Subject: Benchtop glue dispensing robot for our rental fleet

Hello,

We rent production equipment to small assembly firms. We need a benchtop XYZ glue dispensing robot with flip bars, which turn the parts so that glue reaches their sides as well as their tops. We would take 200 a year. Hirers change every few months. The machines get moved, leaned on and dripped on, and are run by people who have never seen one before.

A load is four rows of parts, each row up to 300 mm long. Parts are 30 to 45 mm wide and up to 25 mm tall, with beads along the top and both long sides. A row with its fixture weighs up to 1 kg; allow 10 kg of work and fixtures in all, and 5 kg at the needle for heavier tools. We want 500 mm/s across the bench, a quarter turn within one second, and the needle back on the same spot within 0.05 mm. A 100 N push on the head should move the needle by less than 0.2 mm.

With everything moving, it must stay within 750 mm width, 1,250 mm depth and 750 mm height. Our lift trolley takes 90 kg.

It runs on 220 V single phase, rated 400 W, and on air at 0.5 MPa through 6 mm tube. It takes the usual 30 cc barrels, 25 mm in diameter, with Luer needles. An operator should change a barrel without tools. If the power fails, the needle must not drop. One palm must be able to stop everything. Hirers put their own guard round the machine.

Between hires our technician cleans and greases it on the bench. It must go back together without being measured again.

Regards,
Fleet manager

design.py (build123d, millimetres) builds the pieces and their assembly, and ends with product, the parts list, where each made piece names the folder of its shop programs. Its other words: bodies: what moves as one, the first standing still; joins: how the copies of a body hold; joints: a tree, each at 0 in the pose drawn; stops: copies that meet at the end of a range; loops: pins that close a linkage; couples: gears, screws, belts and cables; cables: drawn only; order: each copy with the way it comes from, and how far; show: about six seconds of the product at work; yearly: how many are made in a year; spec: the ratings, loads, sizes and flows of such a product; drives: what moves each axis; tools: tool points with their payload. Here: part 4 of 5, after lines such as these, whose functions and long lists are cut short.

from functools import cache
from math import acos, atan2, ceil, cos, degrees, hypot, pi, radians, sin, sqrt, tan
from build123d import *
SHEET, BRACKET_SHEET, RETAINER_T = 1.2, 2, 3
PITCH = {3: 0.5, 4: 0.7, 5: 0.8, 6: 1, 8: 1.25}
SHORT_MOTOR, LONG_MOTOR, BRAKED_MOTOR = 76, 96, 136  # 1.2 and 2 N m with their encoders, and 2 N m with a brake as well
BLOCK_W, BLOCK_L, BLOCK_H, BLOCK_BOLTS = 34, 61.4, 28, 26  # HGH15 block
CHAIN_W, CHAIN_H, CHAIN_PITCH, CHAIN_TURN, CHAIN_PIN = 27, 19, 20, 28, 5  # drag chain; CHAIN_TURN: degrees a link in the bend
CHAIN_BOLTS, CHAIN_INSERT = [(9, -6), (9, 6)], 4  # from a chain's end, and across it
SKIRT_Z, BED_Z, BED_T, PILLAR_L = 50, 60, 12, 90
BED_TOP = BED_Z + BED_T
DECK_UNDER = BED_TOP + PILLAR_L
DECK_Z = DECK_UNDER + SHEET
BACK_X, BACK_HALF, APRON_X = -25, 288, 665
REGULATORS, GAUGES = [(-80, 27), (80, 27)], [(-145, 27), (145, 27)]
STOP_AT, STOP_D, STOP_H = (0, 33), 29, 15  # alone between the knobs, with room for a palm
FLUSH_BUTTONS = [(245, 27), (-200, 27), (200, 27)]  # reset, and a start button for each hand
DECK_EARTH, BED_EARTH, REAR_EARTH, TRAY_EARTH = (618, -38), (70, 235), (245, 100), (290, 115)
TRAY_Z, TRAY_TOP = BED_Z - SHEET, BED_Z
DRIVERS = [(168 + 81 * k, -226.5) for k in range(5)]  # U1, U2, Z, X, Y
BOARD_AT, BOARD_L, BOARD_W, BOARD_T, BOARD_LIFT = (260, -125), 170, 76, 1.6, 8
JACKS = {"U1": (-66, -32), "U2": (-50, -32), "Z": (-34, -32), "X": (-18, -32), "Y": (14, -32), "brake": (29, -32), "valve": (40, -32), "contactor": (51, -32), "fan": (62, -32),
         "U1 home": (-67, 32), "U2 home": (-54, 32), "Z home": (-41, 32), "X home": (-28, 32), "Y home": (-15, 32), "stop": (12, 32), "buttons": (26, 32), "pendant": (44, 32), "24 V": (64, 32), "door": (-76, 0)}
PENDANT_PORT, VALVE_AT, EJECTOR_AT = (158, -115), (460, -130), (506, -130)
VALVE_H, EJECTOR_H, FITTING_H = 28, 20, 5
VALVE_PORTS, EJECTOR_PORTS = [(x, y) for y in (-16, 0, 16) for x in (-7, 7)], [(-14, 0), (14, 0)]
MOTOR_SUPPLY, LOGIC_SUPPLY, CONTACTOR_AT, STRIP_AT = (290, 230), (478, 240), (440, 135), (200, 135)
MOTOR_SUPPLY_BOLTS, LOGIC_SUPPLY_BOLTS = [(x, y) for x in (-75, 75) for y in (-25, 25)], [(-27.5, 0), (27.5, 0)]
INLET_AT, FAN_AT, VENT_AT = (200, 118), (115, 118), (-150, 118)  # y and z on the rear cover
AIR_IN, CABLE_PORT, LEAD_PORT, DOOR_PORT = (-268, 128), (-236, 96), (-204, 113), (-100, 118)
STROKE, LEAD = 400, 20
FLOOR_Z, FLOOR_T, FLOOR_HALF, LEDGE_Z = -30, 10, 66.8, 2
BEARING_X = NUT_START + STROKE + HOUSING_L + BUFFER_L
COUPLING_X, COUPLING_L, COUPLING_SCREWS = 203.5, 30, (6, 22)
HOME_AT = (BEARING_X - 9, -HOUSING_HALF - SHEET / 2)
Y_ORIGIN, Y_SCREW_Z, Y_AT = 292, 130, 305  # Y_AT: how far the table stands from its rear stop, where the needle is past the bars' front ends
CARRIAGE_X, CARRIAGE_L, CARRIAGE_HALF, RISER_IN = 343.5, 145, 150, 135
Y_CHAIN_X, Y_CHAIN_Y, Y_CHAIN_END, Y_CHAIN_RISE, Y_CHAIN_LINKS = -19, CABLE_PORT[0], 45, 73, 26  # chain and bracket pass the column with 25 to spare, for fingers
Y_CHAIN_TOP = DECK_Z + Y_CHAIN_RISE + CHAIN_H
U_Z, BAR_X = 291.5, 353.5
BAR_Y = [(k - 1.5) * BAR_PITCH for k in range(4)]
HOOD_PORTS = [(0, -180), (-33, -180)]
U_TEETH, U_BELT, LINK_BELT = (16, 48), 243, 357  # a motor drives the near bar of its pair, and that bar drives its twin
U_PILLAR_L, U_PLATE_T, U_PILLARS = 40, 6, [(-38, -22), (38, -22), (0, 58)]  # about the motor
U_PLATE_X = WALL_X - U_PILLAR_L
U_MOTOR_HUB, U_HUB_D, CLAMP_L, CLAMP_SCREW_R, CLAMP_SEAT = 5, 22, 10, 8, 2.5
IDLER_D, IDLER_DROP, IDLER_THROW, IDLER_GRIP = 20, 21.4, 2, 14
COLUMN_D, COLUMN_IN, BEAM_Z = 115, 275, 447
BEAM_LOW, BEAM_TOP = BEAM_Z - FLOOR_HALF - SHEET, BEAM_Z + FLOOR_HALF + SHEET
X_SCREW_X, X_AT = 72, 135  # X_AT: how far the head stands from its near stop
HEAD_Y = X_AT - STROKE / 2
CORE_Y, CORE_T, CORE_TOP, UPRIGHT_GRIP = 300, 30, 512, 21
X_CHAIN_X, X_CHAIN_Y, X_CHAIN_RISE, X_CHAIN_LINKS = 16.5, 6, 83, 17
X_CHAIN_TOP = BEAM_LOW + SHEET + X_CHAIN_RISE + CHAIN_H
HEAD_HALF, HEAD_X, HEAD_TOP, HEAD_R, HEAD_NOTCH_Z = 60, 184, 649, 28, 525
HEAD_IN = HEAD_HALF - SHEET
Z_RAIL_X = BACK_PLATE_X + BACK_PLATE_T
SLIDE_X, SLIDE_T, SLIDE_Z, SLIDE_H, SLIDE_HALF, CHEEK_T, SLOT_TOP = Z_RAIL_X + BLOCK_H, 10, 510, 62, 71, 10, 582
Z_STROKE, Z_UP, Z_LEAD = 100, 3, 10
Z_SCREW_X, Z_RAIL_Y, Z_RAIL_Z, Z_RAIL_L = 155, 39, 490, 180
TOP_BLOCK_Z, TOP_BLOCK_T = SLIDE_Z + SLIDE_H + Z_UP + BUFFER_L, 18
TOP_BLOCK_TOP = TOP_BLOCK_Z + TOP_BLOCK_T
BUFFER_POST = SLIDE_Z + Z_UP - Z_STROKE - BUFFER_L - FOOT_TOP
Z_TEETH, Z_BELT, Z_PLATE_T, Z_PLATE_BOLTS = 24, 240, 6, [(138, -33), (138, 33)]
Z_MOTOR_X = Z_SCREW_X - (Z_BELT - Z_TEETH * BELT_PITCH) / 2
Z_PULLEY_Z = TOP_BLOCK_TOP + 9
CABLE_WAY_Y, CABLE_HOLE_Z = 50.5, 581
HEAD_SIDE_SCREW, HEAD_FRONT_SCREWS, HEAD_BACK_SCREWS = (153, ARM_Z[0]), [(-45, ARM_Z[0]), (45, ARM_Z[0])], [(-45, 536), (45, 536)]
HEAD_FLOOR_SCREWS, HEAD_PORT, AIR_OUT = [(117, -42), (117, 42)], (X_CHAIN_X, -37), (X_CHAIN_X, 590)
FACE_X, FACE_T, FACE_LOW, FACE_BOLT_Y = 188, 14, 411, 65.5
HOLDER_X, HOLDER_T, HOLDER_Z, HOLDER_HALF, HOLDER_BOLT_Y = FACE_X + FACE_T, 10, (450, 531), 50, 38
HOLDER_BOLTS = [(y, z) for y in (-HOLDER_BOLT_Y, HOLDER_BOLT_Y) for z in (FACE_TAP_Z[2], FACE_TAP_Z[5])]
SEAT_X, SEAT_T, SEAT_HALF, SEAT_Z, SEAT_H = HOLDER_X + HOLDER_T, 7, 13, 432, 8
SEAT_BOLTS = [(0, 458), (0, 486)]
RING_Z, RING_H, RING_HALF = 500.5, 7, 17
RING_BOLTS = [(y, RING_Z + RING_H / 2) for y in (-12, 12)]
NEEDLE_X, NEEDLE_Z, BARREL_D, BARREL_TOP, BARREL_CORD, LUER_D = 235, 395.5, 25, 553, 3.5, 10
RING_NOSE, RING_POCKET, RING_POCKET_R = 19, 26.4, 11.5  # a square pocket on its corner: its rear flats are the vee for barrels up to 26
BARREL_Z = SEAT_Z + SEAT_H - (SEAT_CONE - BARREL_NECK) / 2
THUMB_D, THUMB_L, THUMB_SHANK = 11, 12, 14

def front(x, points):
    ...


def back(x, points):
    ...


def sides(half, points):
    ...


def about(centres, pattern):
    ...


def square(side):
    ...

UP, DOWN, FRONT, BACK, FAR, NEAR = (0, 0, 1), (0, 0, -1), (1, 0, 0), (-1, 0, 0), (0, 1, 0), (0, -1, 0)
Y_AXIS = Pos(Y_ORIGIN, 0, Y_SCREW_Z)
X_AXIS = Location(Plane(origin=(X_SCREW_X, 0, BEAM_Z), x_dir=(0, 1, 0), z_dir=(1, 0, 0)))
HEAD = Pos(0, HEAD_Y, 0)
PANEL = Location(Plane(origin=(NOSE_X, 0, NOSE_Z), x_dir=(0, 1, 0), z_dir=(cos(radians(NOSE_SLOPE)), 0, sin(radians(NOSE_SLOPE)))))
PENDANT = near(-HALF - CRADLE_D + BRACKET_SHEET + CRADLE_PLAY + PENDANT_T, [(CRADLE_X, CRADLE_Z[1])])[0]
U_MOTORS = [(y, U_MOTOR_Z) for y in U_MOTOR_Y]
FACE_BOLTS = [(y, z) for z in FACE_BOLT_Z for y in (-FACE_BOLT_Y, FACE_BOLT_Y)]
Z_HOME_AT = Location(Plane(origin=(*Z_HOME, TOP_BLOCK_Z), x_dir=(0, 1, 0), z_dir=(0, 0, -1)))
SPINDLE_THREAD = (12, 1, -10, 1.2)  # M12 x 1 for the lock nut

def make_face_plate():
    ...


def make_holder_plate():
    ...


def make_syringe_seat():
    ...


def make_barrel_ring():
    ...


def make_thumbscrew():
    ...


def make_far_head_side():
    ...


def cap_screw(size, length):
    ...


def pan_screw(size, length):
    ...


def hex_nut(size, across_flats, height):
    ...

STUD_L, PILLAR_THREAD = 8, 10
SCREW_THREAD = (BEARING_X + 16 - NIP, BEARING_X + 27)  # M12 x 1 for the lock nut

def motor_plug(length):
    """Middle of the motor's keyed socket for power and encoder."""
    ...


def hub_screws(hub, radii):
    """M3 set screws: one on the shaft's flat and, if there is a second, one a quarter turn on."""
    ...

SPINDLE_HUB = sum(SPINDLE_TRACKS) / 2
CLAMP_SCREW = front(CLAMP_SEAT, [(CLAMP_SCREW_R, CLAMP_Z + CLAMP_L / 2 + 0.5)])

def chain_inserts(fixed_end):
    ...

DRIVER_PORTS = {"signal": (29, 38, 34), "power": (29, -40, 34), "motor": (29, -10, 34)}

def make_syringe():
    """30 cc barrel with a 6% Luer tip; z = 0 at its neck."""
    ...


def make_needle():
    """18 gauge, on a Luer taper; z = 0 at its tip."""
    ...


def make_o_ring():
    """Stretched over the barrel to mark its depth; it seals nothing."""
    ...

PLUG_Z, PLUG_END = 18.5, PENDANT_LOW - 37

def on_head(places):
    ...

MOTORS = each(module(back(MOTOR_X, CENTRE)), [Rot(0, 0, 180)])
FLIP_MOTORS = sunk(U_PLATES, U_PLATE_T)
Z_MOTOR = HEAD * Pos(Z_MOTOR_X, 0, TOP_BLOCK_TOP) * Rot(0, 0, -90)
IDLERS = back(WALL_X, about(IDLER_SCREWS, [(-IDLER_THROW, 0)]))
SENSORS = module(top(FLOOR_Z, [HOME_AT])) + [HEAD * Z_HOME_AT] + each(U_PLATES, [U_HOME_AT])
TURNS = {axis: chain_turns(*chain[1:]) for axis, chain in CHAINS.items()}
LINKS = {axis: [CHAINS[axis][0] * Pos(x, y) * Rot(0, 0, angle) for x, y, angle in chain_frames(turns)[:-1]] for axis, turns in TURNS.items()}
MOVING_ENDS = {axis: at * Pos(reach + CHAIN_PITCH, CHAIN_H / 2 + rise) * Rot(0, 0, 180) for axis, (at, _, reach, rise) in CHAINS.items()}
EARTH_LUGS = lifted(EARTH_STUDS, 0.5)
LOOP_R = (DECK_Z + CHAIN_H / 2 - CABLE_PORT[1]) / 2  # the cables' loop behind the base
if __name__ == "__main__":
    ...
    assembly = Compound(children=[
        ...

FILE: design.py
        HEAD * Pos(0, HEAD_IN, 0) * make_far_head_side(),  # Far head side-1
        *[at * pan_screw(4, 8) for at in on_head(sides(HEAD_HALF, [HEAD_SIDE_SCREW]) + front(HEAD_X, HEAD_FRONT_SCREWS) + back(0, HEAD_BACK_SCREWS))],  # Head cover screw
        HEAD * make_face_plate(),  # Face plate-1
        *[at * cap_screw(4, 20) for at in on_head(front(FACE_X + 9.5, FACE_BOLTS[:4]))],  # Face screw
        HEAD * make_holder_plate(),  # Holder plate-1
        *[at * cap_screw(4, 16) for at in on_head(front(HOLDER_X + 5.5, HOLDER_BOLTS))],  # Holder screw
        HEAD * make_syringe_seat(),  # Syringe seat-1
        *[at * cap_screw(4, 12) for at in on_head(front(SEAT_X + 2.8, SEAT_BOLTS))],  # Seat screw
        HEAD * make_barrel_ring(),  # Barrel ring-1
        *[at * cap_screw(3, 12) for at in on_head(back(SEAT_X - 6, RING_BOLTS))],  # Ring screw
        *[at * make_thumbscrew() for at in on_head(front(NEEDLE_X + BARREL_D / 2 + THUMB_SHANK, [(0, RING_Z + RING_H / 2)]))],  # Thumbscrew
        *[at * hex_nut(4, 7, 3.2) for at in on_head(front(NEEDLE_X + RING_NOSE, [(0, RING_Z + RING_H / 2)]))],  # Thumbscrew nut
        HEAD * Pos(NEEDLE_X, 0, BARREL_Z) * make_syringe(),  # Syringe-1
        HEAD * Pos(NEEDLE_X, 0, RING_Z + RING_H + BARREL_CORD / 2) * make_o_ring(),  # Barrel O-ring-1
        HEAD * Pos(NEEDLE_X, 0, NEEDLE_Z) * make_needle(),  # Needle-1
    ])


# ================================================================ bill of materials
ALUMINIUM = {"material": "aluminium 6061-T6", "finish": "anodised aluminium"}
EXTRUSION = {"material": "aluminium 6063-T6", "finish": "anodised aluminium"}
WHITE_SHEET = {"material": "steel DC01", "finish": "#f1eff6 paint"}
ZINC_SHEET = {"material": "steel DC01", "finish": "zinc steel"}
BLACK_STEEL = {"material": "steel C45", "finish": "blackened steel"}

# name: (quantity, material and finish)
MADE = {
    "Bed plate": (1, ALUMINIUM), "Side rail": (2, ALUMINIUM), "Foot spacer": (4, ALUMINIUM), "Y riser": (2, ALUMINIUM), "Y bed": (1, EXTRUSION), "X beam": (1, EXTRUSION),
    "Float block": (2, ALUMINIUM), "Bearing block": (2, ALUMINIUM), "Motor plate": (2, ALUMINIUM), "Nut housing": (2, ALUMINIUM),
    "Y carriage": (1, ALUMINIUM), "Cover block": (1, ALUMINIUM), "Cover rest": (1, ALUMINIUM), "Saddle": (1, ALUMINIUM), "Table": (1, ALUMINIUM),
    "Bearing wall": (1, ALUMINIUM), "Flip motor plate": (2, ALUMINIUM), "End block": (8, ALUMINIUM), "Bar": (4, ALUMINIUM), "Post": (4, ALUMINIUM), "Cross bar": (1, ALUMINIUM),
    "Spindle": (4, BLACK_STEEL), "Idle pin": (4, BLACK_STEEL), "Column": (2, ALUMINIUM), "X carriage": (1, ALUMINIUM),
    "Z back plate": (1, ALUMINIUM), "Z foot block": (1, ALUMINIUM), "Z top block": (1, ALUMINIUM), "Z motor plate": (1, ALUMINIUM), "Z carriage": (1, ALUMINIUM),
    "Face plate": (1, ALUMINIUM), "Holder plate": (1, ALUMINIUM), "Syringe seat": (1, ALUMINIUM), "Barrel ring": (1, ALUMINIUM),
    "Thumbscrew": (1, {"material": "stainless steel 303", "finish": "stainless steel"}),
    "Deck": (1, WHITE_SHEET), "Base side": (2, WHITE_SHEET), "Front panel": (1, WHITE_SHEET), "Rear cover": (1, WHITE_SHEET), "Y cover": (1, WHITE_SHEET), "Y cover rib": (1, WHITE_SHEET),
    "Hood": (1, WHITE_SHEET), "Hood front": (1, WHITE_SHEET), "Hood back": (1, WHITE_SHEET), "Hood floor": (1, WHITE_SHEET),
    "Near column cover": (1, WHITE_SHEET), "Far column cover": (1, WHITE_SHEET), "Column liner": (2, WHITE_SHEET), "Beam cover": (1, WHITE_SHEET), "Beam front": (1, WHITE_SHEET),
    "Head wrap": (1, WHITE_SHEET), "Near head side": (1, WHITE_SHEET), "Far head side": (1, WHITE_SHEET), "Cradle": (1, WHITE_SHEET),
    "Driver tray": (1, ZINC_SHEET), "Supply tray": (1, ZINC_SHEET), "Head floor": (1, ZINC_SHEET), "Chain bracket": (1, ZINC_SHEET), "Chain hanger": (1, ZINC_SHEET),
    "Flag": (3, ZINC_SHEET), "Retainer": (6, ZINC_SHEET), "Z retainer": (1, ZINC_SHEET),
    "Controller board": (1, {"material": "FR4", "finish": "green plastic"}),
}

# name: (quantity, standard). Set screws, and all screws in drives and on carriages, go in with medium threadlocker.
STANDARD = {
    "Foot screw": (4, "ISO4762 M8x60"), "Column screw": (4, "ISO4762 M8x20"), "Riser screw": (4, "ISO4762 M6x35"), "Beam screw": (4, "ISO4762 M6x30"), "Wall screw": (4, "ISO4762 M6x16"),
    "Tie screw": (4, "ISO4762 M6x45"), "Side rail screw": (10, "ISO4762 M6x20"), "Idler screw": (2, "ISO4762 M5x25"), "Hub clamp screw": (2, "ISO4762 M3x8"),
    "Arm screw": (4, "ISO4762 M5x30"), "Top block screw": (2, "ISO4762 M5x20"), "Saddle screw": (4, "ISO4762 M5x16"), "Table screw": (6, "ISO4762 M5x16"),
    "Z plate screw": (2, "ISO4762 M5x16"), "Foot block screw": (2, "ISO4762 M5x14"), "Support screw": (12, "ISO4762 M5x12"), "Housing screw": (8, "ISO4762 M5x12"),
    "Pivot clamp screw": (8, "ISO4762 M4x20"), "Bar clamp screw": (8, "ISO4762 M4x20"), "Post screw": (8, "ISO4762 M4x20"), "Cross bar screw": (5, "ISO4762 M4x20"),
    "Z flange screw": (4, "ISO7380 M4x20"), "Face screw": (4, "ISO4762 M4x20"), "Rail screw": (36, "ISO4762 M4x16"), "Z rail screw": (6, "ISO4762 M4x16"), "Holder screw": (4, "ISO4762 M4x16"),
    "Pillar screw": (6, "ISO4762 M4x14"), "Motor screw": (8, "ISO4762 M4x12"), "Seat screw": (2, "ISO4762 M4x12"),
    "Block screw": (32, "ISO4762 M4x10"), "Z block screw": (8, "ISO4762 M4x10"), "Belt motor screw": (12, "ISO4762 M4x10"),
    "Brake screw": (2, "ISO4762 M3x30"), "Ring screw": (2, "ISO4762 M3x12"), "Retainer screw": (24, "ISO4762 M3x10"), "Z retainer screw": (4, "ISO4762 M3x10"),
    "Lug screw": (18, "ISO4762 M3x6"), "Flag screw": (6, "ISO4762 M3x6"),
    "Fan screw": (4, "ISO7045 M4x20"), "Skirt screw": (10, "ISO7045 M4x10"), "Column cover screw": (8, "ISO7045 M4x10"), "Hood screw": (9, "ISO7045 M4x8"), "Head cover screw": (6, "ISO7045 M4x8"),
    "Cradle screw": (2, "ISO7045 M4x6"), "Inlet screw": (2, "ISO7045 M3x8"), "Cover block screw": (4, "ISO7045 M3x8"), "Y cover screw": (2, "ISO7045 M3x8"),
    "Panel screw": (4, "ISO7045 M3x6"), "Board screw": (6, "ISO7045 M3x6"),
    "Flange screw": (8, "ISO7380 M5x20"), "Pin screw": (4, "ISO7380 M5x10"), "Sensor screw": (10, "ISO7380 M3x8"), "Tray screw": (8, "ISO7380 M4x10"), "Hood floor screw": (4, "ISO7380 M4x10"), "Head floor screw": (2, "ISO7380 M4x10"),
    "Deck screw": (2, "ISO7380 M4x8"), "Earth screw": (4, "ISO7380 M4x8"), "Beam cover screw": (6, "ISO7380 M4x8"), "Motor supply screw": (4, "ISO7380 M4x6"),
    "Beam front screw": (4, "ISO7380 M3x6"), "Logic supply screw": (2, "ISO7380 M3x5"), "Chain end screw": (4, "ISO7380 M3x6"), "Hanger screw": (2, "ISO7380 M3x5"), "Chain anchor screw": (4, "ISO7380 M3x5"),
    "Coupling set screw": (4, "ISO4026 M4x8"), "Spindle set screw": (2, "ISO4026 M4x6"), "Pulley set screw": (6, "ISO4026 M3x4"),
    "Fan nut": (4, "ISO4032 M4"), "Earth nut": (3, "ISO4032 M4"), "Thumbscrew nut": (1, "ISO4032 M4"), "Pin washer": (4, "ISO7089 M5"),
    "Panel clinch nut": (4, "CLINCH M3"), "Inlet clinch nut": (2, "CLINCH M3"), "Tray clinch nut": (18, "CLINCH M3"), "Beam clinch nut": (4, "CLINCH M3"), "Hanger clinch nut": (2, "CLINCH M3"),
    "Hood clinch nut": (7, "CLINCH M4"), "Cradle clinch nut": (2, "CLINCH M4"), "Head clinch nut": (2, "CLINCH M4"), "Board standoff": (6, "STANDOFF M3x8"),
    "Riser dowel": (2, "ISO2338 4x32"), "Support dowel": (6, "ISO2338 4x12"), "Table dowel": (8, "ISO2338 4x12"), "Column dowel": (4, "ISO2338 4x12"), "Arm dowel": (2, "ISO2338 4x12"),
    "Z dowel": (4, "ISO2338 4x12"), "Flag pin": (2, "ISO2338 2x16"),
    "Spindle bearing outer ring": (8, "BEARING 6001"), "Spindle bearing inner ring": (8, "BEARING 6001"), "Float bearing outer ring": (2, "BEARING 6000"), "Float bearing inner ring": (2, "BEARING 6000"),
    "Small bearing outer ring": (7, "BEARING 608"), "Small bearing inner ring": (7, "BEARING 608"), "Barrel O-ring": (1, "ORING 24.5x3.5"),
}


def thread(male, size, start, end, pitch=None):
    return {"male": male, "d": size, "pitch": pitch or PITCH[size], "from": list(start), "to": list(end)}


def axial(male, size, z0, z1, pitch=None):
    return [thread(male, size, (0, 0, z0), (0, 0, z1), pitch)]


def inserts(points, size, z0, z1):
    return [thread(False, size, (x, y, z0), (x, y, z1)) for x, y in points]


def radial(heights, size, outside, inside):
    return [thread(False, size, (0, outside, z), (0, inside, z)) for z in heights]


def bored(places, size, start, end):
    return [thread(False, size, (at * Pos(0, 0, -start)).position, (at * Pos(0, 0, -end)).position) for at in places]


def chain_threads(fixed_end):
    return [thread(False, 3, (x, -CHAIN_H / 2, z), (x, CHAIN_INSERT - CHAIN_H / 2, z)) for x, z in chain_inserts(fixed_end)]


def pillar_threads(length):
    return axial(True, 4, 0, -STUD_L) + axial(False, 4, length, length - PILLAR_THREAD)


GUIDE, Z_GUIDE = "linear guide HGH15CA, rail 540 with two blocks", "linear guide HGH15CA, rail 180 with one block"
SCREW, Z_SCREW = "ball screw 1620 with flanged nut, ends machined", "ball screw 1210 with flanged nut, ends machined"
LONG = "closed-loop stepper motor NEMA 23, 2 N m, 4 A, with 1000-line encoder"
BRAKED = f"{LONG} and spring-applied brake 24 V 5 W, 0.36 N m"  # an unbalanced pair of rows puts 0.15 N m on it
SHORT = "closed-loop stepper motor NEMA 23, 1.2 N m, 3 A, with 1000-line encoder"
BRAKE = "spring-applied holding brake 24 V 5 W, 0.36 N m, with a sliding D-bore hub"  # slide and payload put 0.11 N m on it
IDLER = "smooth belt idler 20 x 11 with sealed ball bearings, on an eccentric stud"
PAIRED = "angular contact ball bearing 7001, sealed, matched face to face with light preload"
TEACH = "teach pendant with 3.5 inch screen, 31 keys, and its RS-232 lead"
CHAIN = "drag chain 16 x 22, radius 41, with end links"
BLOCK_THREADS = inserts(square(BLOCK_BOLTS), 4, BLOCK_H, BLOCK_H - 6)

# name: (quantity, what it is sold as, material, finish, grams, threads)
UNITS = {
    "Rail": (4, GUIDE, "steel", "steel", 780, []),
    "Guide block": (8, GUIDE, "steel", "steel", 180, BLOCK_THREADS),
    "Z rail": (2, Z_GUIDE, "steel", "steel", 260, []),
    "Z block": (2, Z_GUIDE, "steel", "steel", 180, BLOCK_THREADS),
    "Ball screw": (2, SCREW, "steel", "steel", 760, axial(True, 12, SCREW_THREAD[1], SCREW_THREAD[0] - 1, 1)),
    "Ball nut": (2, SCREW, "steel", "steel", 240, []),
    "Z ball screw": (1, Z_SCREW, "steel", "steel", 190, axial(True, 8, Z_PULLEY_Z, TOP_BLOCK_TOP - 1, 1)),
    "Z ball nut": (1, Z_SCREW, "steel", "steel", 140, []),
    "Screw bearing outer ring": (4, PAIRED, "steel", "steel", 15, []),
    "Screw bearing inner ring": (4, PAIRED, "steel", "steel", 7, []),
    "Lock nut": (6, "self-locking bearing nut M12x1", "steel", "blackened steel", 10, axial(False, 12, 0, 9, 1)),
    "Z lock nut": (1, "self-locking bearing nut M8x1", "steel", "blackened steel", 5, axial(False, 8, 0, 8, 1)),
    "Long motor": (1, LONG, "steel", "black paint", 950, []),
    "Long motor shaft": (1, LONG, "steel", "steel", 200, []),
    "Flip motor": (2, BRAKED, "steel", "black paint", 1150, []),
    "Flip motor shaft": (2, BRAKED, "steel", "steel", 200, []),
    "Short motor": (2, SHORT, "steel", "black paint", 630, []),
    "Short motor shaft": (2, SHORT, "steel", "steel", 170, []),
    "Coupling": (2, "jaw coupling 25 x 30, bores 8 and 10", "aluminium", "aluminium", 32, radial(COUPLING_SCREWS[:1], 4, 12.5, 5) + radial(COUPLING_SCREWS[1:], 4, 12.5, 4)),
    "Spindle pulley": (2, "double timing pulley 3GT, 48 teeth, bore 10", "aluminium", "aluminium", 88, radial([SPINDLE_HUB], 4, U_HUB_D / 2, 5)),
    "Twin pulley": (2, "timing pulley 3GT, 48 teeth, bore 10, with a slit clamp hub and a pin hole", "aluminium", "aluminium", 56, bored(CLAMP_SCREW, 3, CLAMP_SEAT + 0.5, CLAMP_SEAT + 7)),
    "Flip motor pulley": (2, "timing pulley 3GT, 16 teeth, bore 8", "aluminium", "aluminium", 6, bored(hub_screws(U_MOTOR_HUB, (8, 8)), 3, 0, 4)),
    "Idler stud": (2, IDLER, "steel", "zinc steel", 22, inserts([(IDLER_THROW, 0)], 5, 0, 13)),
    "Idler roller": (2, IDLER, "steel", "steel", 16, []),
    "Z screw pulley": (1, "timing pulley HTD 3M, 24 teeth, bore 6", "aluminium", "aluminium", 14, radial([3], 3, 8, 3)),
    "Z motor pulley": (1, "timing pulley HTD 3M, 24 teeth, bore 8", "aluminium", "aluminium", 13, radial([3], 3, 8, 4)),
    "Flip belt": (2, f"timing belt {U_BELT}-3GT-9", "rubber", "black rubber", 6, []),  # good for 180 N; rated torque is 122 N, 13 from the motor's flange
    "Link belt": (2, f"timing belt {LINK_BELT}-3GT-9", "rubber", "black rubber", 8, []),
    "Z belt": (1, f"timing belt HTD {Z_BELT}-3M-9", "rubber", "black rubber", 6, []),
    "Brake": (1, BRAKE, "steel", "zinc steel", 140, []),
    "Brake disc": (1, BRAKE, "steel", "steel", 15, []),
    "Buffer": (10, "polyurethane buffer 12 x 18, Shore A 95, with M4 stud", "TPU", "black rubber", 3, axial(True, 4, 0, -7)),
    "Rubber foot": (4, "rubber machine foot 52 x 24 with steel washer", "rubber", "black rubber", 48, []),
    "Grommet": (4, "rubber grommet for a 26 hole", "rubber", "black rubber", 2, []),
    "Oval grommet": (1, "oval rubber grommet for a 26 x 12 slot", "rubber", "black rubber", 1, []),
    "Cable gland": (1, "cable gland M16x1.5 for 4 to 8 mm", "PA6", "black plastic", 6, axial(True, 16, 0, -8, 1.5)),
    "Gland nut": (2, "gland nut M16x1.5", "PA6", "black plastic", 1.5, axial(False, 16, 0, 5, 1.5)),
    "Deck pillar": (6, "hexagon spacer M4 x 90, male and female", "steel", "zinc steel", 29, pillar_threads(PILLAR_L)),
    "Motor pillar": (6, "hexagon spacer M4 x 40, male and female", "steel", "zinc steel", 13, pillar_threads(U_PILLAR_L)),
    "Buffer post": (1, "hexagon spacer M4 x 18, male and female", "steel", "zinc steel", 6, pillar_threads(BUFFER_POST)),
    "Chain anchor": (2, CHAIN, "PA6", "black plastic", 3.5, chain_threads(True)),
    "Chain link": (43, CHAIN, "PA6", "black plastic", 3, []),
    "Chain end": (2, CHAIN, "PA6", "black plastic", 3.5, chain_threads(False)),
    "Cable tie": (1, "cable tie 2.5 x 100", "PA6", "black plastic", 0.3, []),
    "Home sensor": (5, "slotted photo sensor 24 V, NPN, 5 mm gap", "PBT-GF30", "black plastic", 3, []),
    "Stepper driver": (5, "closed-loop stepper driver 48 V, 6 A peak, with a 24 V enable input", "aluminium", "black paint", 280, []),
    "Motor supply": (1, "enclosed power supply 220 V to 48 V 350 W", "aluminium", "aluminium", 760, inserts(MOTOR_SUPPLY_BOLTS, 4, 0, 6)),
    "Logic supply": (1, "enclosed power supply 220 V to 24 V 50 W", "aluminium", "aluminium", 230, inserts(LOGIC_SUPPLY_BOLTS, 3, 0, 6)),
    "Contactor": (1, "contactor, 2 poles, 250 V 20 A, with a mirror contact, coil 24 V 2 W", "PBT-GF30", "black plastic", 90, []),
    "Terminal strip": (1, "covered terminal strip, 6 ways, 250 V 15 A", "PC", "grey plastic", 35, []),
    "Mains inlet": (1, "IEC C14 inlet 250 V with double-pole switch, 4 A time-lag fuse and filter", "PA6-GF30", "black plastic", 75, []),
    "Fan": (1, "fan 60 x 15, 24 V 2 W", "PBT-GF30", "black plastic", 42, []),
    "Earth lug": (4, "ring terminal M4", "copper", "tin", 1, []),
    "Toothed washer": (4, "toothed lock washer DIN 6797 A 4.3", "spring steel", "zinc steel", 0.1, []),
    "Stop button": (1, "emergency stop button 16 mm, mushroom head 29, latching, two break contacts, 24 V 3 A", "PC", "#d0202a plastic", 18, axial(True, 16, 0, -10, 1)),
    "Reset button": (1, "flush push button 16 mm, blue, 24 V 3 A", "PC", "#2a62c8 plastic", 10, axial(True, 16, 0, -10, 1)),
    "Start button": (2, "flush push button 16 mm, green, 24 V 3 A", "PC", "#1faa6a plastic", 10, axial(True, 16, 0, -10, 1)),
    "Button nut": (4, "panel nut M16x1", "brass", "nickel", 3, axial(False, 16, 0, 3, 1)),
    "Regulator": (2, "air pressure regulator 0.05 to 0.7 MPa with filter, panel mount", "aluminium", "black plastic", 150, axial(True, 28, 7, -SHEET, 1)),
    "Regulator nut": (2, "panel nut M28x1", "acetal (POM)", "black plastic", 2, axial(False, 28, 0, 4, 1)),
    "Gauge": (2, "pressure gauge 40 mm, 1 MPa, back stem", "steel", "chrome", 65, axial(True, 10, -34, -20, 1)),
    "Gauge clamp": (2, "panel bracket for a 40 mm gauge", "steel", "zinc steel", 12, []),
    "Gauge nut": (2, "panel nut M10x1", "brass", "nickel", 3, axial(False, 10, 0, 4, 1)),
    "Air socket": (2, "reducing bulkhead push fitting 6 to 4 mm, M14x1", "brass", "nickel", 22, axial(True, 14, -12, 0, 1)),
    "Air socket nut": (2, "panel nut M14x1", "brass", "nickel", 3, axial(False, 14, 0, 4, 1)),
    "Door socket": (1, "panel socket M12, 4 poles, with M16x1.5 thread", "brass", "nickel", 20, axial(True, 16, -12, 0, 1.5)),
    "Valve": (1, "3/2 solenoid valve 24 V 3 W on a base with an air distributor, six 4 mm push fittings", "aluminium", "aluminium", 110, []),
    "Ejector": (1, "vacuum ejector with silencer and 4 mm push fittings", "PBT-GF30", "grey plastic", 20, []),
    "Syringe": (1, "dispensing barrel 30 cc with Luer tip", "PP", "#dcdae4 plastic", 11, []),
    "Needle": (1, "dispensing needle 18 G x 25 with Luer hub", "stainless steel 304", "stainless steel", 0.5, []),
    "Pendant": (1, TEACH, "ABS", "#17161c plastic", 300, []),
    "Pendant back": (1, TEACH, "ABS", "#dd6a20 plastic", 90, []),
    "Pendant screen": (1, TEACH, "glass", "#040406 plastic", 35, []),
    "Pendant keys": (1, TEACH, "silicone", "#c3d3ee plastic", 8, []),
    "Pendant plug": (1, TEACH, "PVC", "#dd6a20 plastic", 18, []),
}

QUANTITY = {name: row[0] for table in (MADE, STANDARD, UNITS) for name, row in table.items()}
PIECES = {name: {"folder": name.lower().replace(" ", "_"), **stock} for name, (_, stock) in MADE.items()}
PIECES |= {name: {"bought": standard} for name, (_, standard) in STANDARD.items()}
PIECES |= {name: {"bought": sold_as, "material": material, "finish": finish, "grams": grams, "threads": threads} for name, (_, sold_as, material, finish, grams, threads) in UNITS.items()}
for name in ("Pivot clamp screw", "Bar clamp screw", "Post screw", "Pin screw", "Face screw", "Holder screw", "Seat screw", "Table screw", "Cross bar screw", "Deck screw", "Earth screw", "Beam cover screw", "Beam front screw"):
    PIECES[name]["finish"] = "stainless steel"
PIECES["Spindle"]["threads"] = axial(True, SPINDLE_THREAD[0], *SPINDLE_THREAD[2:], SPINDLE_THREAD[1])
PIECES["Thumbscrew"]["threads"] = axial(True, 4, -THUMB_SHANK, -2)
PIECES["Barrel ring"]["threads"] = [thread(False, 4, (NEEDLE_X + RING_NOSE, 0, RING_Z + RING_H / 2), (NEEDLE_X + RING_NOSE - 4, 0, RING_Z + RING_H / 2))]


def one(name, number=1):
    return f"{name}-{number}"


def some(name, *numbers):
    return [one(name, n) for n in numbers]


def span(name, first, last):
    return some(name, *range(first, last + 1))


def every(*names):
    return [copy for name in names for copy in span(name, 1, QUANTITY[name])]


def share(k, each_has, *names):
    """The copies that belong to the k-th user (from 0) of pieces of which each has so many."""
    return [copy for name in names for copy in span(name, k * each_has + 1, (k + 1) * each_has)]


# ================================================================ cables and air lines
# Mains 220 V, 4 A fuse: inlet with its switch, terminal strip; from there to the logic supply, and through the contactor to the motor supply, in three cores with earth.
# Earth: inlet to the studs of bed and rear cover and to the strip, strip to the studs of deck and supply tray and to both supplies' earth terminals.
# 48 V 7.3 A, from the motor supply: to the five drivers, in 2 x 1.5 mm2. The supply limits its own inrush, so the contactor never closes on the drivers' capacitors.
# 24 V 2.1 A, from the logic supply: to the controller board, which makes 5 V (0.3 A, pendant and driver inputs) and 3.3 V.
# Motors Y, U1, U2 (4 A) and X, Z (3 A), with their encoders: each to its own driver in one hybrid cable, 4 x 0.75 mm2 and three pairs.
#     Step, direction, enable and alarm run from the board to each driver. U1 and U2 pass through the Y chain, Z through the near column and the X chain.
#     The brakes of U1 and U2 (0.2 A each) are fed from the board through the signal cable; at the driver their pair crosses to the motor's cable, which has a fourth pair for it.
# Home sensors Y, X, Z, U1, U2: each to an isolated input of the board, beside its motor's cable.
# Z's brake (0.2 A), valve (0.13 A), contactor coil (0.09 A) and fan (0.09 A): each on an output of the board.
# Stop button: one contact opens the 24 V of the drivers' enable inputs, contactor, brakes and valve, so the drives die in two ways, the brakes hold and the barrel
#     loses its pressure; the other is an input. The contactor's mirror contact is an input too, and reset is refused until it shows that the contactor has dropped.
# Door socket: for a switch with two contacts, 24 V 1 A, that open with the door; each is in series with one of the stop button's.
# Each kind of lead has a keyed plug of its own family and number of ways, so none fits the socket of another kind.
# Start and reset buttons: inputs. Pendant: RS-232 and 5 V on the orange lead.
# Air, 0.5 MPa: rear socket, valve base, two regulators with gauges; one feeds the valve, the other the ejector for suck-back; valve to the head's socket.
MOTOR_CABLE, POWER_CABLE, SIGNAL_CABLE, LEAD_WIRE, AIR_LINE, PENDANT_LEAD = 7, 6, 4, 3, 4, 6.5
GREY, BLACK, BLUE, EARTH, ORANGE = "#4b4b52 plastic", "black plastic", "#3f8fd8 plastic", "#9cb820 plastic", "#dd6a20 plastic"
LINK_NAMES = {axis: [f"{axis} link {k + 1}" for k in range(len(links))] for axis, links in LINKS.items()}
CARRIED = {"Y": "table", "X": "head"}
UNDER_BED, OVER_BOARD = BED_TOP + 9, 112  # heights of the ways across the base
COLUMN_GAP_Y = (COLUMN_IN + SHEET + CORE_Y - CORE_T / 2) / 2  # between a column and its liner


def spot(frame, *at):
    return tuple((frame * Pos(*at)).position)


def cable(d, finish, *runs):
    """Each run is a body and the corners of the way on it; a fourth number is a corner's radius, else 3.6 diameters."""
    through = []
    for body, *corners in runs:
        points = [Vector(*c[:3]) for c in corners]
        ways = [(b - a).normalized() for a, b in zip(points, points[1:])]
        stations = [(points[0], ways[0])]
        for corner, point, before, after in zip(corners[1:], points[1:], ways, ways[1:]):
            leg = (corner[3] if len(corner) > 3 else 3.6 * d) * tan(radians(before.get_angle(after)) / 2)
            stations += [(point - before * leg, before), (point + after * leg, after)]
        stations.append((points[-1], ways[-1]))
        for at, way in stations:
            if not through or (at - Vector(through[-1][1])).length > 1:
                through.append([body, [round(c, 2) for c in at], [round(c, 3) for c in way]])
    return {"d": d, "finish": finish, "through": through}


def in_chain(axis, inward, across):
    """A lane from the fixed end to the moving one."""
    return [(name, spot(at, 9.6, inward, across), spot(at, 10.4, inward, across)) for name, at in zip(LINK_NAMES[axis], LINKS[axis])]


def driver(k, port, offset=0):
    (x, y), (u, v, w) = DRIVERS[k], DRIVER_PORTS[port]
    return x + u, y + v + offset, TRAY_TOP + w


def jack(name):
    return BOARD_AT[0] + JACKS[name][0], BOARD_AT[1] + JACKS[name][1], TRAY_Z + BOARD_LIFT + BOARD_T


def level(point, z):
    return point[0], point[1], z


def rising(point, z):
    return point, level(point, z)


def falling(point, z):
    return level(point, z), point


def hop(start, end, z, *via):
    """Up from one terminal, across at this height, down to the other."""
    return "frame", *rising(start, z), *[level(p, z) for p in via], *falling(end, z)


def plug(frame, length, x=0, y=0, z=0):
    return spot(frame, motor_plug(length) + Vector(x, y, z))

def in_head(*corners):
    return "head", *[(x, HEAD_Y + y, z) for x, y, z in corners]


def behind_panel(at, depth, across=0, up=0):
    return spot(PANEL, at[0] + across, at[1] + up, -depth)


def from_panel(at, depth, reach, across=0, up=0):
    return behind_panel(at, depth, across, up), behind_panel(at, depth + reach, across, up)


def valve_port(k):
    return *about([VALVE_AT], VALVE_PORTS)[k], TRAY_TOP + VALVE_H + FITTING_H


def rear_loop(across, outward):
    """Out of the rear grommet, through the cable tie, into the Y chain."""
    x, y, low, high = BACK_X - LOOP_R - 1 - outward, Y_CHAIN_Y, CABLE_PORT[1] - outward, DECK_Z + CHAIN_H / 2
    return (30, y, low), (x, y, low, LOOP_R - 5), (x, y, high, LOOP_R - 5), (Y_CHAIN_X, y + across, high)


def flip_motor_cable(k):
    side, end, z = (-1, 1)[k], plug(FLIP_MOTORS[k], BRAKED_MOTOR, y=7), Y_CHAIN_TOP - CHAIN_H / 2
    y, x, top_z = Y_CHAIN_Y + 3.8 * side, HOOD_PORTS[0][0] + 3.8 * side, 289 + 9 * k
    return cable(MOTOR_CABLE, GREY, ("frame", *rising(driver(k, "motor"), 133 + 8 * k), (110, Y_CHAIN_Y, 133 + 8 * k), *rear_loop(3.8 * side, -3.8 * side)), *in_chain("Y", 0, -3.8 * side),
                 ("table", (Y_CHAIN_END, y, z), (x, y, z), (x, y, 190), (x, HOOD_PORTS[0][1], 190), (x, HOOD_PORTS[0][1], top_z), *falling(end, top_z)))


def flip_sensor_cable(k):
    side, end, z = (-1, 1)[k], spot(SENSORS[3 + k], 3, 0, 1.5), Y_CHAIN_TOP - CHAIN_H / 2
    y, (x, port_y), top_z = Y_CHAIN_Y + 9.2 * side, HOOD_PORTS[1], 308 + 3.5 * k
    (out_y, out_z), loop_x, high = (LEAD_PORT[0] + 2 * side, LEAD_PORT[1]), BACK_X - LOOP_R - 1, DECK_Z + CHAIN_H / 2
    loop = (30, out_y, out_z), (BACK_X - 6, out_y, out_z), (loop_x, Y_CHAIN_Y + 7.5 * side, out_z), (loop_x, Y_CHAIN_Y + 7.5 * side, high, LOOP_R - 5), (Y_CHAIN_X, y, high)
    return cable(LEAD_WIRE, BLACK, (*hop(jack(f"U{k + 1} home"), (100, out_y, 0), OVER_BOARD + 4 * k, (100, -100 + 8 * k))[:-1], *loop), *in_chain("Y", 0, -9.2 * side),
                 ("table", (Y_CHAIN_END, y, z), (12, y, z), (12, y + 2, 206), (-12, port_y - 31, 189), (x + 1.6 * side, port_y, 189), (x + 1.6 * side, port_y, top_z),
                  (x + 1.6 * side, end[1], top_z), *falling(end, top_z)))


def to_head(d, finish, inward, across, row, start, *end):
    """Up the near column, along the back of the beam, through the X chain, and in its place in the row through the beam's slot and the head's floor."""
    x, low, high, port_y = X_CHAIN_X + across, BEAM_LOW + SHEET + CHAIN_H / 2 + inward, X_CHAIN_TOP - CHAIN_H / 2 - inward, HEAD_PORT[1] + row
    gap, run_z, aside = inward - COLUMN_GAP_Y, start[-1][2], [(x, X_CHAIN_Y - 24, high)] if across else []
    return cable(d, finish, ("frame", *start, (x + 60, gap, run_z), (x, gap, run_z), (x, gap, low + 8), (x, -150, low), (x, X_CHAIN_Y, low)), *in_chain("X", inward, across),
                 in_head((x, X_CHAIN_Y, high), *aside, (X_CHAIN_X, port_y, high), (X_CHAIN_X, port_y, end[0][2]), *end))


def module_sensor(axis, end):
    """Along the trough, past the supports."""
    return [spot(axis, x, -32, FLOOR_Z + 1.7) for x in (HOME_AT[0] + 3, end)]


Y_PLUG, X_PLUG, Z_PLUG = plug(MOTORS[0], LONG_MOTOR, x=3.5), plug(MOTORS[1], SHORT_MOTOR, x=3.5), plug(HEAD.inverse() * Z_MOTOR, SHORT_MOTOR, x=1, z=9)
Z_SENSOR = spot(Z_HOME_AT, 3, 0, 1.5)
STRIP = [(STRIP_AT[0] + 10 * k - 25, STRIP_AT[1], TRAY_TOP + 17) for k in range(6)]
MOTOR_TERMINALS = [(MOTOR_SUPPLY[0] - 100, MOTOR_SUPPLY[1] + y, TRAY_TOP + 18) for y in (35, -25)]
LOGIC_TERMINALS = [(LOGIC_SUPPLY[0] - 42, LOGIC_SUPPLY[1] + y, TRAY_TOP + 18) for y in (20, -15)]
CONTACTS = [(CONTACTOR_AT[0] + x, CONTACTOR_AT[1], TRAY_TOP + 31) for x in (-17, 0, 17)]
INLET_PINS = [(BACK_X + 36, INLET_AT[0] + y, INLET_AT[1] + z) for y, z in ((0, 10), (6, -14), (9, -8))]
SUCTION, EJECTOR_FEED = [(*at, TRAY_TOP + EJECTOR_H + FITTING_H) for at in about([EJECTOR_AT], EJECTOR_PORTS)]
PENDANT_END = spot(PENDANT, 0, PLUG_END, PLUG_Z)


def across_base(x, z):
    """From the supplies' side under the Y bed to the drivers' side."""
    return (x, 105, z), (x, 72, UNDER_BED + 3), (x, -72, UNDER_BED + 3), (x, -105, z)


CABLES = [
    # mains and earth
    cable(POWER_CABLE, GREY, ("frame", INLET_PINS[0], (70, *INLET_PINS[0][1:]), *falling(STRIP[1], INLET_PINS[0][2]))),
    cable(LEAD_WIRE, EARTH, ("frame", INLET_PINS[1], (24, *INLET_PINS[1][1:]), (30, BED_EARTH[1], BED_TOP + 2), spot(EARTH_LUGS[0], 16, 0, 2))),
    cable(LEAD_WIRE, EARTH, (*hop(STRIP[5], (DECK_EARTH[0], 60, 0), 146, (560, 105))[:-1], (DECK_EARTH[0], 20, DECK_UNDER - 2), spot(EARTH_LUGS[1], 16, 0, 2))),
    cable(LEAD_WIRE, EARTH, ("frame", INLET_PINS[2], (22, *INLET_PINS[2][1:]), (22, 245, 138), (BACK_X + 3.7, 245, 138), spot(EARTH_LUGS[2], 16, 0, 2))),
    cable(LEAD_WIRE, EARTH, ("frame", *rising(STRIP[5], 92), (250, TRAY_EARTH[1], 92), (250, TRAY_EARTH[1], TRAY_TOP + 2.5), spot(EARTH_LUGS[3], 16, 0, 2))),
    cable(POWER_CABLE, GREY, hop(STRIP[1], CONTACTS[2], 146)),
    cable(POWER_CABLE, GREY, hop(CONTACTS[0], MOTOR_TERMINALS[0], 136)),
    cable(POWER_CABLE, GREY, hop(STRIP[1], LOGIC_TERMINALS[0], 127)),
    # 48 V and 24 V
    cable(POWER_CABLE, BLACK, ("frame", *rising(MOTOR_TERMINALS[1], 118), (580, 175, 118), (580, 80, UNDER_BED), (580, -190, UNDER_BED), (600, -265, 135), *falling(driver(4, "power", 3), 135))),
    *[cable(POWER_CABLE, BLACK, hop(driver(k + 1, "power", -3), driver(k, "power", 3), 131)) for k in range(4)],
    cable(SIGNAL_CABLE, BLACK, ("frame", *rising(LOGIC_TERMINALS[1], 118), (350, 160, 118), *across_base(350, 106), (350, -135, 118), (324, -135, 118), *falling(jack("24 V"), 118))),
    cable(SIGNAL_CABLE, BLACK, ("frame", *rising(CONTACTS[1], 120), (365, 135, 120), *across_base(365, 106), (365, -157, 106), *falling(jack("contactor"), 106))),
    # motors with their encoders, and the drivers' signals
    *[flip_motor_cable(k) for k in range(2)],
    to_head(MOTOR_CABLE, GREY, 0, 0, 7, (*rising(driver(2, "motor"), 150), (150, -250, 150)), (Z_PLUG[0], Z_PLUG[1], 585), Z_PLUG),
    cable(MOTOR_CABLE, GREY, ("frame", X_PLUG, (X_PLUG[0], COLUMN_GAP_Y, 389), (X_PLUG[0], COLUMN_GAP_Y, 150), (104, 215, UNDER_BED), (104, -110, UNDER_BED), (104, -183, 150), (453, -183, 150), *falling(driver(3, "motor"), 150))),
    cable(MOTOR_CABLE, GREY, ("frame", Y_PLUG, (Y_PLUG[0], driver(4, "motor")[1], Y_PLUG[2]), *falling(driver(4, "motor"), Y_PLUG[2]))),
    *[cable(SIGNAL_CABLE, GREY, hop(jack(name), driver(k, "signal"), 123 + 4.5 * k)) for k, name in enumerate(("U1", "U2", "Z", "X", "Y"))],
    *[cable(LEAD_WIRE, BLACK, hop(driver(k, "signal", -7), driver(k, "motor", 16), 108)) for k in range(2)],  # the flip brakes' pairs
    cable(SIGNAL_CABLE, GREY, ("frame", (BACK_X + 12, *DOOR_PORT), (15, *DOOR_PORT), (60, -106, 133), *falling(jack("door"), 133))),
    # sensors, brake, valve, fan, buttons, pendant
    *[flip_sensor_cable(k) for k in range(2)],
    to_head(LEAD_WIRE, BLACK, 2, -5.5, -4.5, (*rising(jack("Z home"), 126), (120, -140, 126)), (12, 36, 572), (90, CABLE_WAY_Y, CABLE_HOLE_Z), (150, CABLE_WAY_Y, CABLE_HOLE_Z),
            (Z_SENSOR[0], 55.5, Z_SENSOR[2] - 3), Z_SENSOR),
    to_head(LEAD_WIRE, BLACK, -2, -5.5, -8, (*rising(jack("brake"), 118), (130, -165, 118)), (12, 36, 565), (90, CABLE_WAY_Y, 575), (Z_RAIL_X - 2.5, CABLE_WAY_Y, 575), (Z_RAIL_X - 2.5, CABLE_WAY_Y, 404),
            (150, CABLE_WAY_Y, 385), (150, 17.8, 385)),
    cable(LEAD_WIRE, BLACK, ("frame", *module_sensor(X_AXIS, 265), (100, COLUMN_GAP_Y, 415), (100, COLUMN_GAP_Y, 140), (114, 215, UNDER_BED), (114, -70, UNDER_BED), (114, -90, 104), *falling(jack("X home"), 104))),
    cable(LEAD_WIRE, BLACK, ("frame", *module_sensor(Y_AXIS, 280), (568, -90, 94), (400, -90, 98), (290, -90, 98), *falling(jack("Y home"), 98))),
    cable(LEAD_WIRE, BLACK, ("frame", *rising(jack("valve"), 84), (420, -150, 84), (VALVE_AT[0] - 14, -150, 84))),
    cable(LEAD_WIRE, BLACK, ("frame", (BACK_X + SHEET + 15, FAN_AT[0] - 29, FAN_AT[1] - 15), (28, 86, 103), (28, 78, UNDER_BED), (28, -110, UNDER_BED), (140, -140, 101), (290, -140, 101), *falling(jack("fan"), 101))),
    cable(SIGNAL_CABLE, GREY, ("frame", *from_panel(STOP_AT, 24, 8), (622, 8, 92), (600, 8, UNDER_BED), (532, 0, UNDER_BED), (532, -68, UNDER_BED), (480, -98, 106), *falling(jack("stop"), 106))),
    *[cable(LEAD_WIRE, GREY, ("frame", *from_panel(at, 24, 8), (622 - 4 * k, at[0] * 0.9, UNDER_BED - 4), (622 - 4 * k, 4 * k - 30, UNDER_BED - 4), (545 + 4 * k, 4 * k - 30, UNDER_BED - 4),
                               (545 + 4 * k, -70, UNDER_BED - 2), (490, -86 - 3 * k, 110), *falling(jack("buttons"), 110)))
      for k, at in enumerate(FLUSH_BUTTONS)],
    cable(PENDANT_LEAD, ORANGE, ("frame", PENDANT_END, (60, PENDANT_END[1], 255, 300), (51, PENDANT_END[1], 190, 300), (56, PENDANT_END[1], 100, 200), (76, PENDANT_END[1], 42, 80), (125, PENDANT_END[1], 4, 40),
                                 (PENDANT_PORT[0], -290, 4), (*PENDANT_PORT, 4), (*PENDANT_PORT, 110), *falling(jack("pendant"), 110))),
    # air
    cable(AIR_LINE, BLUE, ("frame", (BACK_X + 15, *AIR_IN), (60, *AIR_IN), (120, -150, 140), *falling(valve_port(0), 140))),
    cable(AIR_LINE, BLUE, ("frame", *from_panel(REGULATORS[0], 48, 25, -10), (560, -120, 135), *falling(valve_port(1), 135))),
    cable(AIR_LINE, BLUE, ("frame", *from_panel(REGULATORS[0], 48, 25, 10), (550, -95, 128), *falling(valve_port(5), 128))),
    cable(AIR_LINE, BLUE, ("frame", *from_panel(REGULATORS[1], 48, 20, -10), (592, 40, 88), (592, -60, 88), (545, -112, 142), *falling(valve_port(3), 142))),
    cable(AIR_LINE, BLUE, ("frame", *from_panel(REGULATORS[1], 48, 20, 10), (600, 45, 94), (600, -110, 88), (575, -135, 120), *falling(EJECTOR_FEED, 120))),
    *[cable(AIR_LINE, BLUE, ("frame", *from_panel(regulator, 48, 16, 0, 10), *from_panel(gauge, 34, 30)[::-1])) for regulator, gauge in zip(REGULATORS, GAUGES)],
    cable(AIR_LINE, BLUE, hop(SUCTION, valve_port(4), 121)),
    to_head(AIR_LINE, BLUE, 0, 6, 0, (*rising(valve_port(2), 155), (130, -205, 155)), (AIR_OUT[0], 20, AIR_OUT[1]), (AIR_OUT[0], HEAD_HALF - 15, AIR_OUT[1])),
]


# ================================================================ what moves as one
def carriage(k):
    return share(k, 4, "Guide block", "Flange screw", "Housing screw") + share(k, 16, "Block screw") + share(k, 1, "Ball nut", "Nut housing", "Flag") + share(k, 2, "Flag screw")


def screw_shaft(k, rotor):
    return share(k, 1, "Ball screw", "Float bearing inner ring", "Lock nut", "Coupling") + share(k, 2, "Screw bearing inner ring", "Coupling set screw") + [rotor]


def flip_bar(k):
    pulley = share(k // 2, 1, *(("Twin pulley", "Hub clamp screw", "Flag pin") if k % 2 else ("Spindle pulley", "Spindle set screw")))
    return (share(k, 1, "Bar", "Spindle", "Idle pin", "Pin washer", "Pin screw") + share(k, 2, "End block", "Pivot clamp screw", "Bar clamp screw")
            + share(k, 2, "Spindle bearing inner ring") + share(k + 2, 1, "Lock nut") + share(k + 3, 1, "Small bearing inner ring") + pulley)


BODIES = {
    "frame": ["Bed plate-1"],
    "table": carriage(0) + every("Y carriage", "Saddle", "Saddle screw", "Table dowel", "Table", "Table screw", "Bearing wall", "Wall screw", "Flip motor plate", "Motor pillar", "Pillar screw",
                                 "Flip belt", "Link belt", "Idler stud", "Idler screw", "Post", "Post screw", "Cross bar", "Cross bar screw", "Hood floor", "Hood floor screw",
                                 "Hood clinch nut", "Hood", "Hood front", "Hood back", "Hood screw", "Chain bracket")
    + every("Spindle bearing outer ring") + span("Retainer", 3, 6) + span("Retainer screw", 9, 24) + span("Belt motor screw", 1, 8) + every("Flip motor") + some("Home sensor", 4, 5)
    + span("Sensor screw", 7, 10) + span("Small bearing outer ring", 4, 7) + some("Chain end screw", 1, 2) + some("Grommet", 2, 3) + ["Chain end-1"],
    "head": carriage(1) + every("X carriage", "Arm dowel", "Arm screw", "Z back plate", "Z dowel", "Z rail", "Z rail screw", "Z foot block", "Foot block screw", "Z top block", "Top block screw", "Z retainer",
                                "Z retainer screw", "Brake", "Brake screw", "Buffer post", "Z motor plate", "Z plate screw", "Z belt", "Head floor", "Head floor screw", "Head clinch nut",
                                "Chain hanger", "Hanger screw", "Hanger clinch nut", "Head wrap", "Near head side", "Far head side", "Head cover screw")
    + span("Small bearing outer ring", 1, 3) + span("Belt motor screw", 9, 12) + some("Buffer", 9, 10) + some("Sensor screw", 5, 6) + some("Chain end screw", 3, 4)
    + ["Short motor-2", "Home sensor-3", "Oval grommet-1", "Air socket-2", "Air socket nut-2", "Chain end-2"],
    "slide": every("Z carriage", "Z block", "Z block screw", "Z ball nut", "Z flange screw", "Face plate", "Face screw", "Holder plate", "Holder screw", "Syringe seat", "Seat screw", "Barrel ring",
                   "Ring screw", "Thumbscrew", "Thumbscrew nut", "Syringe", "Barrel O-ring", "Needle") + ["Flag-3"] + some("Flag screw", 5, 6),
    "Y screw": screw_shaft(0, "Long motor shaft-1"),
    "X screw": screw_shaft(1, "Short motor shaft-1"),
    "Z screw": every("Z ball screw", "Z lock nut", "Brake disc", "Z screw pulley") + span("Small bearing inner ring", 1, 3) + ["Pulley set screw-6"],
    "Z rotor": ["Short motor shaft-2", "Z motor pulley-1", "Pulley set screw-5"],
    **{f"U{k + 1} rotor": share(k, 1, "Flip motor shaft") + share(k, 1, "Flip motor pulley") + share(k, 2, "Pulley set screw") for k in range(2)},
    **{f"U{k + 1} idler": share(k, 1, "Idler roller") for k in range(2)},
    **{f"bar {k + 1}": flip_bar(k) for k in range(4)},
    **{name: [one("Chain link", k + 1)] for k, name in enumerate(LINK_NAMES["Y"] + LINK_NAMES["X"])},
}


def joined(copies, host, how):
    return [[copy, host, how] for copy in copies]


def paired(these, those, how):
    return [[a, b, how] for a, b in zip(these, those)]


# Shells are TIG welded and ground, the Y cover's rib is spot welded. Bearings that a retainer and a nut clamp, or that slide on a journal, need no join.
JOINS = (
    joined(every("Base side"), "Deck-1", "weld") + joined(every("Hood front", "Hood back"), "Hood-1", "weld") + joined(every("Near head side", "Far head side"), "Head wrap-1", "weld")
    + joined(every("Y cover rib"), "Y cover-1", "weld") + joined(every("Hanger clinch nut"), "Chain hanger-1", "press")
    + joined(every("Panel clinch nut"), "Deck-1", "press") + joined(every("Inlet clinch nut"), "Rear cover-1", "press") + joined(every("Beam clinch nut"), "Beam front-1", "press")
    + joined(span("Tray clinch nut", 1, 14) + every("Board standoff"), "Driver tray-1", "press") + joined(span("Tray clinch nut", 15, 18), "Supply tray-1", "press")
    + joined(every("Hood clinch nut"), "Hood floor-1", "press") + joined(every("Cradle clinch nut"), "Near column cover-1", "press") + joined(every("Head clinch nut"), "Head floor-1", "press")
    + joined(every("Riser dowel") + some("Column dowel", 1, 2), "Bed plate-1", "press") + paired(some("Column dowel", 3, 4), every("Column"), "press")
    + joined(span("Support dowel", 1, 3), "Y bed-1", "press") + joined(span("Support dowel", 4, 6), "X beam-1", "press") + joined(every("Arm dowel"), "X carriage-1", "press")
    + joined(some("Table dowel", 1, 2), "Y carriage-1", "press") + joined(some("Table dowel", 3, 4), "Saddle-1", "press") + joined(span("Table dowel", 5, 8), "Table-1", "press")
    + joined(every("Z dowel"), "Z back plate-1", "press") + paired(every("Flag pin"), every("Twin pulley"), "press") + paired(every("Twin pulley"), some("Spindle", 2, 4), "clamp")
    + paired(every("Float bearing outer ring"), every("Float block"), "press") + paired(some("Small bearing outer ring", 1, 4, 5, 6, 7), every("Z foot block", "Post"), "press")
    + [["Needle-1", "Syringe-1", "press"], ["Pendant-1", "Cradle-1", "rests"]]
    + [["Barrel O-ring-1", "Syringe-1", "press"]]  # it holds by its own stretch
)

# ================================================================ axes
Y_RANGE, X_RANGE, Z_RANGE, U_RANGE = [-Y_AT, STROKE - Y_AT], [-X_AT, STROKE - X_AT], [Z_UP - Z_STROKE, Z_UP], [-180, 180]


def joint(name, kind, on, moves, at, axis, travel=None):
    return {"name": name, "type": kind, "on": on, "moves": moves, "at": list(at), "axis": list(axis), **({"range": travel} if travel else {})}


JOINTS = [
    joint("Y", "slide", "frame", "table", (CARRIAGE_X, 0, Y_SCREW_Z), FRONT, Y_RANGE),
    joint("X", "slide", "frame", "head", (X_SCREW_X, HEAD_Y, BEAM_Z), FAR, X_RANGE),
    joint("Z", "slide", "head", "slide", (Z_SCREW_X, HEAD_Y, SLIDE_Z), UP, Z_RANGE),
    joint("U1", "hinge", "table", "bar 1", (BAR_X, BAR_Y[0], U_Z), FRONT, U_RANGE),
    joint("U2", "hinge", "table", "bar 3", (BAR_X, BAR_Y[2], U_Z), FRONT, U_RANGE),
    joint("U1 twin", "hinge", "table", "bar 2", (BAR_X, BAR_Y[1], U_Z), FRONT),
    joint("U2 twin", "hinge", "table", "bar 4", (BAR_X, BAR_Y[3], U_Z), FRONT),
    joint("Y screw", "hinge", "frame", "Y screw", (Y_ORIGIN + BEARING_X, 0, Y_SCREW_Z), FRONT),
    joint("X screw", "hinge", "frame", "X screw", (X_SCREW_X, BEARING_X, BEAM_Z), FAR),
    joint("Z screw", "hinge", "head", "Z screw", (Z_SCREW_X, HEAD_Y, TOP_BLOCK_Z), UP),
    joint("Z rotor", "hinge", "head", "Z rotor", (Z_MOTOR_X, HEAD_Y, TOP_BLOCK_Z), UP),
    *[joint(f"U{k + 1} rotor", "hinge", "table", f"U{k + 1} rotor", (U_PLATE_X, *at), FRONT) for k, at in enumerate(U_MOTORS)],
    *[joint(f"U{k + 1} idler", "hinge", "table", f"U{k + 1} idler", at.position, FRONT) for k, at in enumerate(IDLERS)],
]
for axis, names in LINK_NAMES.items():
    for name, before, at, turn in zip(names, ["frame", *names], LINKS[axis], TURNS[axis]):
        JOINTS.append({**joint(name, "hinge", before, name, at.position, at.z_axis.direction, [(0 if before == "frame" else -2) - turn, CHAIN_TURN + 2 - turn]), "limp": True})

LOOPS = [{"between": [LINK_NAMES[axis][-1], body], "at": list(MOVING_ENDS[axis].position), "axis": list(MOVING_ENDS[axis].z_axis.direction)} for axis, body in CARRIED.items()]

STOPS = [{"joint": name, "at": at, "between": [striker, one("Buffer", buffer)]}
         for name, travel, striker, buffers in (("Y", Y_RANGE, "Nut housing-1", (1, 3)), ("X", X_RANGE, "Nut housing-2", (5, 7)), ("Z", Z_RANGE, "Z carriage-1", (9, 10)))
         for at, buffer in zip(travel, buffers)]

COUPLES = [
    {"follows": "Y screw", "drive": "Y", "ratio": -360 / LEAD, "between": ["Ball screw-1", "Ball nut-1"], "unit": True},
    {"follows": "X screw", "drive": "X", "ratio": -360 / LEAD, "between": ["Ball screw-2", "Ball nut-2"], "unit": True},
    {"follows": "Z screw", "drive": "Z", "ratio": -360 / Z_LEAD, "between": ["Z ball screw-1", "Z ball nut-1"], "unit": True},
    {"follows": "Z rotor", "drive": "Z screw", "between": ["Z motor pulley-1", "Z screw pulley-1"], "belt": "Z belt-1"},
    *[{"follows": f"U{n} rotor", "drive": f"U{n}", "between": [one("Flip motor pulley", n), one("Spindle pulley", n)], "belt": one("Flip belt", n)} for n in (1, 2)],
    *[{"follows": f"U{n} twin", "drive": f"U{n}", "between": [one("Twin pulley", n), one("Spindle pulley", n)], "belt": one("Link belt", n)} for n in (1, 2)],
    *[{"follows": f"U{n} idler", "drive": f"U{n}", "between": [one("Idler roller", n), one("Spindle pulley", n)], "belt": one("Link belt", n), "crossed": True} for n in (1, 2)],
]

# Peak is the holding torque through the screw (90%) or the belt (95%), rated half of that. At top speed, 1800 rpm, a stepper has about half of the rated force left.
DRIVES = [
    {"joint": "Y", "by": ["Long motor-1", "Long motor shaft-1"], "rated": 280, "peak": 560, "speed": 600},
    {"joint": "X", "by": ["Short motor-1", "Short motor shaft-1"], "rated": 170, "peak": 340, "speed": 600},
    {"joint": "Z", "by": ["Short motor-2", "Short motor shaft-2"], "rated": 320, "peak": 640, "speed": 300, "brake": True},
    {"joint": "U1", "by": ["Flip motor-1", "Flip motor shaft-1"], "rated": 2.8, "peak": 5.6, "speed": 180, "brake": True},
    {"joint": "U2", "by": ["Flip motor-2", "Flip motor shaft-2"], "rated": 2.8, "peak": 5.6, "speed": 180, "brake": True},
]


# ================================================================ order of assembly
def put(copies, way=None, travel=40):
    copies = [copies] if isinstance(copies, str) else copies
    return {"put": copies, "from": list(way), "travel": travel} if way else {"put": copies}


def laid(copies, how):
    """An endless belt is slipped over its pulleys while the motor plate or the idler is loose; "wound" stands for that"""
    return {"put": copies, "in_place": how}


def clipped(first, last):
    """A drag chain's links are snapped together and closed round the cables; "opened" stands for that"""
    return [laid(some("Chain link", *range(start, last + 1, 2)), "opened") for start in (first, first + 1)]


def built(name, steps, way, travel):
    """A group that is built aside, then put in."""
    return [{"group": name, "steps": steps}, put("@" + name, way, travel)]


def opposite(way):
    return tuple(-c for c in way)


def bearings(kind, way, *numbers):
    return [put([one(f"{kind} bearing outer ring", n), one(f"{kind} bearing inner ring", n)], way) for n in numbers]


def module_steps(k, axis, bed, motor_name, along, across, out):
    behind_it, inward = opposite(along), opposite(out)
    fixed_end = [put(share(k, 1, "Bearing block")), *bearings("Screw", behind_it, 2 * k + 2, 2 * k + 1), put(share(k, 1, "Retainer"), behind_it),
                 put(share(k, 4, "Retainer screw"), behind_it), put(share(2 * k + 1, 2, "Buffer"), behind_it)]
    floating_end = [put(share(k, 1, "Float block")), *bearings("Float", along, k + 1), put(share(2 * k, 2, "Buffer"), along)]
    screw = [put(share(k, 1, "Ball screw", "Ball nut")), put(share(k, 1, "Nut housing"), along, 400), put(share(k, 4, "Flange screw"), behind_it),
             put(share(k, 1, "Flag"), opposite(across)), put(share(k, 2, "Flag screw"), opposite(across)),
             *built(f"{axis} fixed end", fixed_end, along, 80), put(share(k, 1, "Lock nut"), along),
             *built(f"{axis} floating end", floating_end, behind_it, 50)]
    return [put(bed), put(share(k, 3, "Support dowel"), out), put(share(k, 1, "Home sensor"), out), put(share(k, 2, "Sensor screw"), out),
            *built(f"{axis} screw", screw, out, 80), put(share(k, 1, "Motor plate"), out, 80), put(share(k, 6, "Support screw"), inward), put(share(k, 1, "Coupling"), along),
            put([one(motor_name), one(motor_name + " shaft")], along, 110), put(share(k, 4, "Motor screw"), along, 110), put(share(k, 2, "Coupling set screw"), out),
            put(share(k, 2, "Rail"), out), put(share(k, 18, "Rail screw"), out),
            put(some("Guide block", 4 * k + 2, 4 * k + 4), behind_it, 450), put(some("Guide block", 4 * k + 1, 4 * k + 3), behind_it, 400)]


def flip_motor_steps(k):
    drive = [put(share(k, 1, "Flip motor", "Flip motor shaft")), put(share(k, 1, "Flip motor pulley"), FRONT),
             put(one("Pulley set screw", 2 * k + 1), UP), put(one("Pulley set screw", 2 * k + 2), NEAR)]
    return built(f"U{k + 1} motor", [
        put(share(k, 1, "Flip motor plate")), *built(f"U{k + 1} motor and pulley", drive, BACK, 40), put(share(k, 4, "Belt motor screw"), BACK, 150),
        put(share(k + 3, 1, "Home sensor"), FRONT), put(share(k + 3, 2, "Sensor screw"), FRONT),
    ], BACK, 60)


def twin_pulley_steps(k):
    return built(f"U{k + 1} twin pulley", [put(share(k, 1, "Twin pulley")), put(share(k, 1, "Hub clamp screw"), NEAR), put(share(k, 1, "Flag pin"), BACK)], BACK, 40)
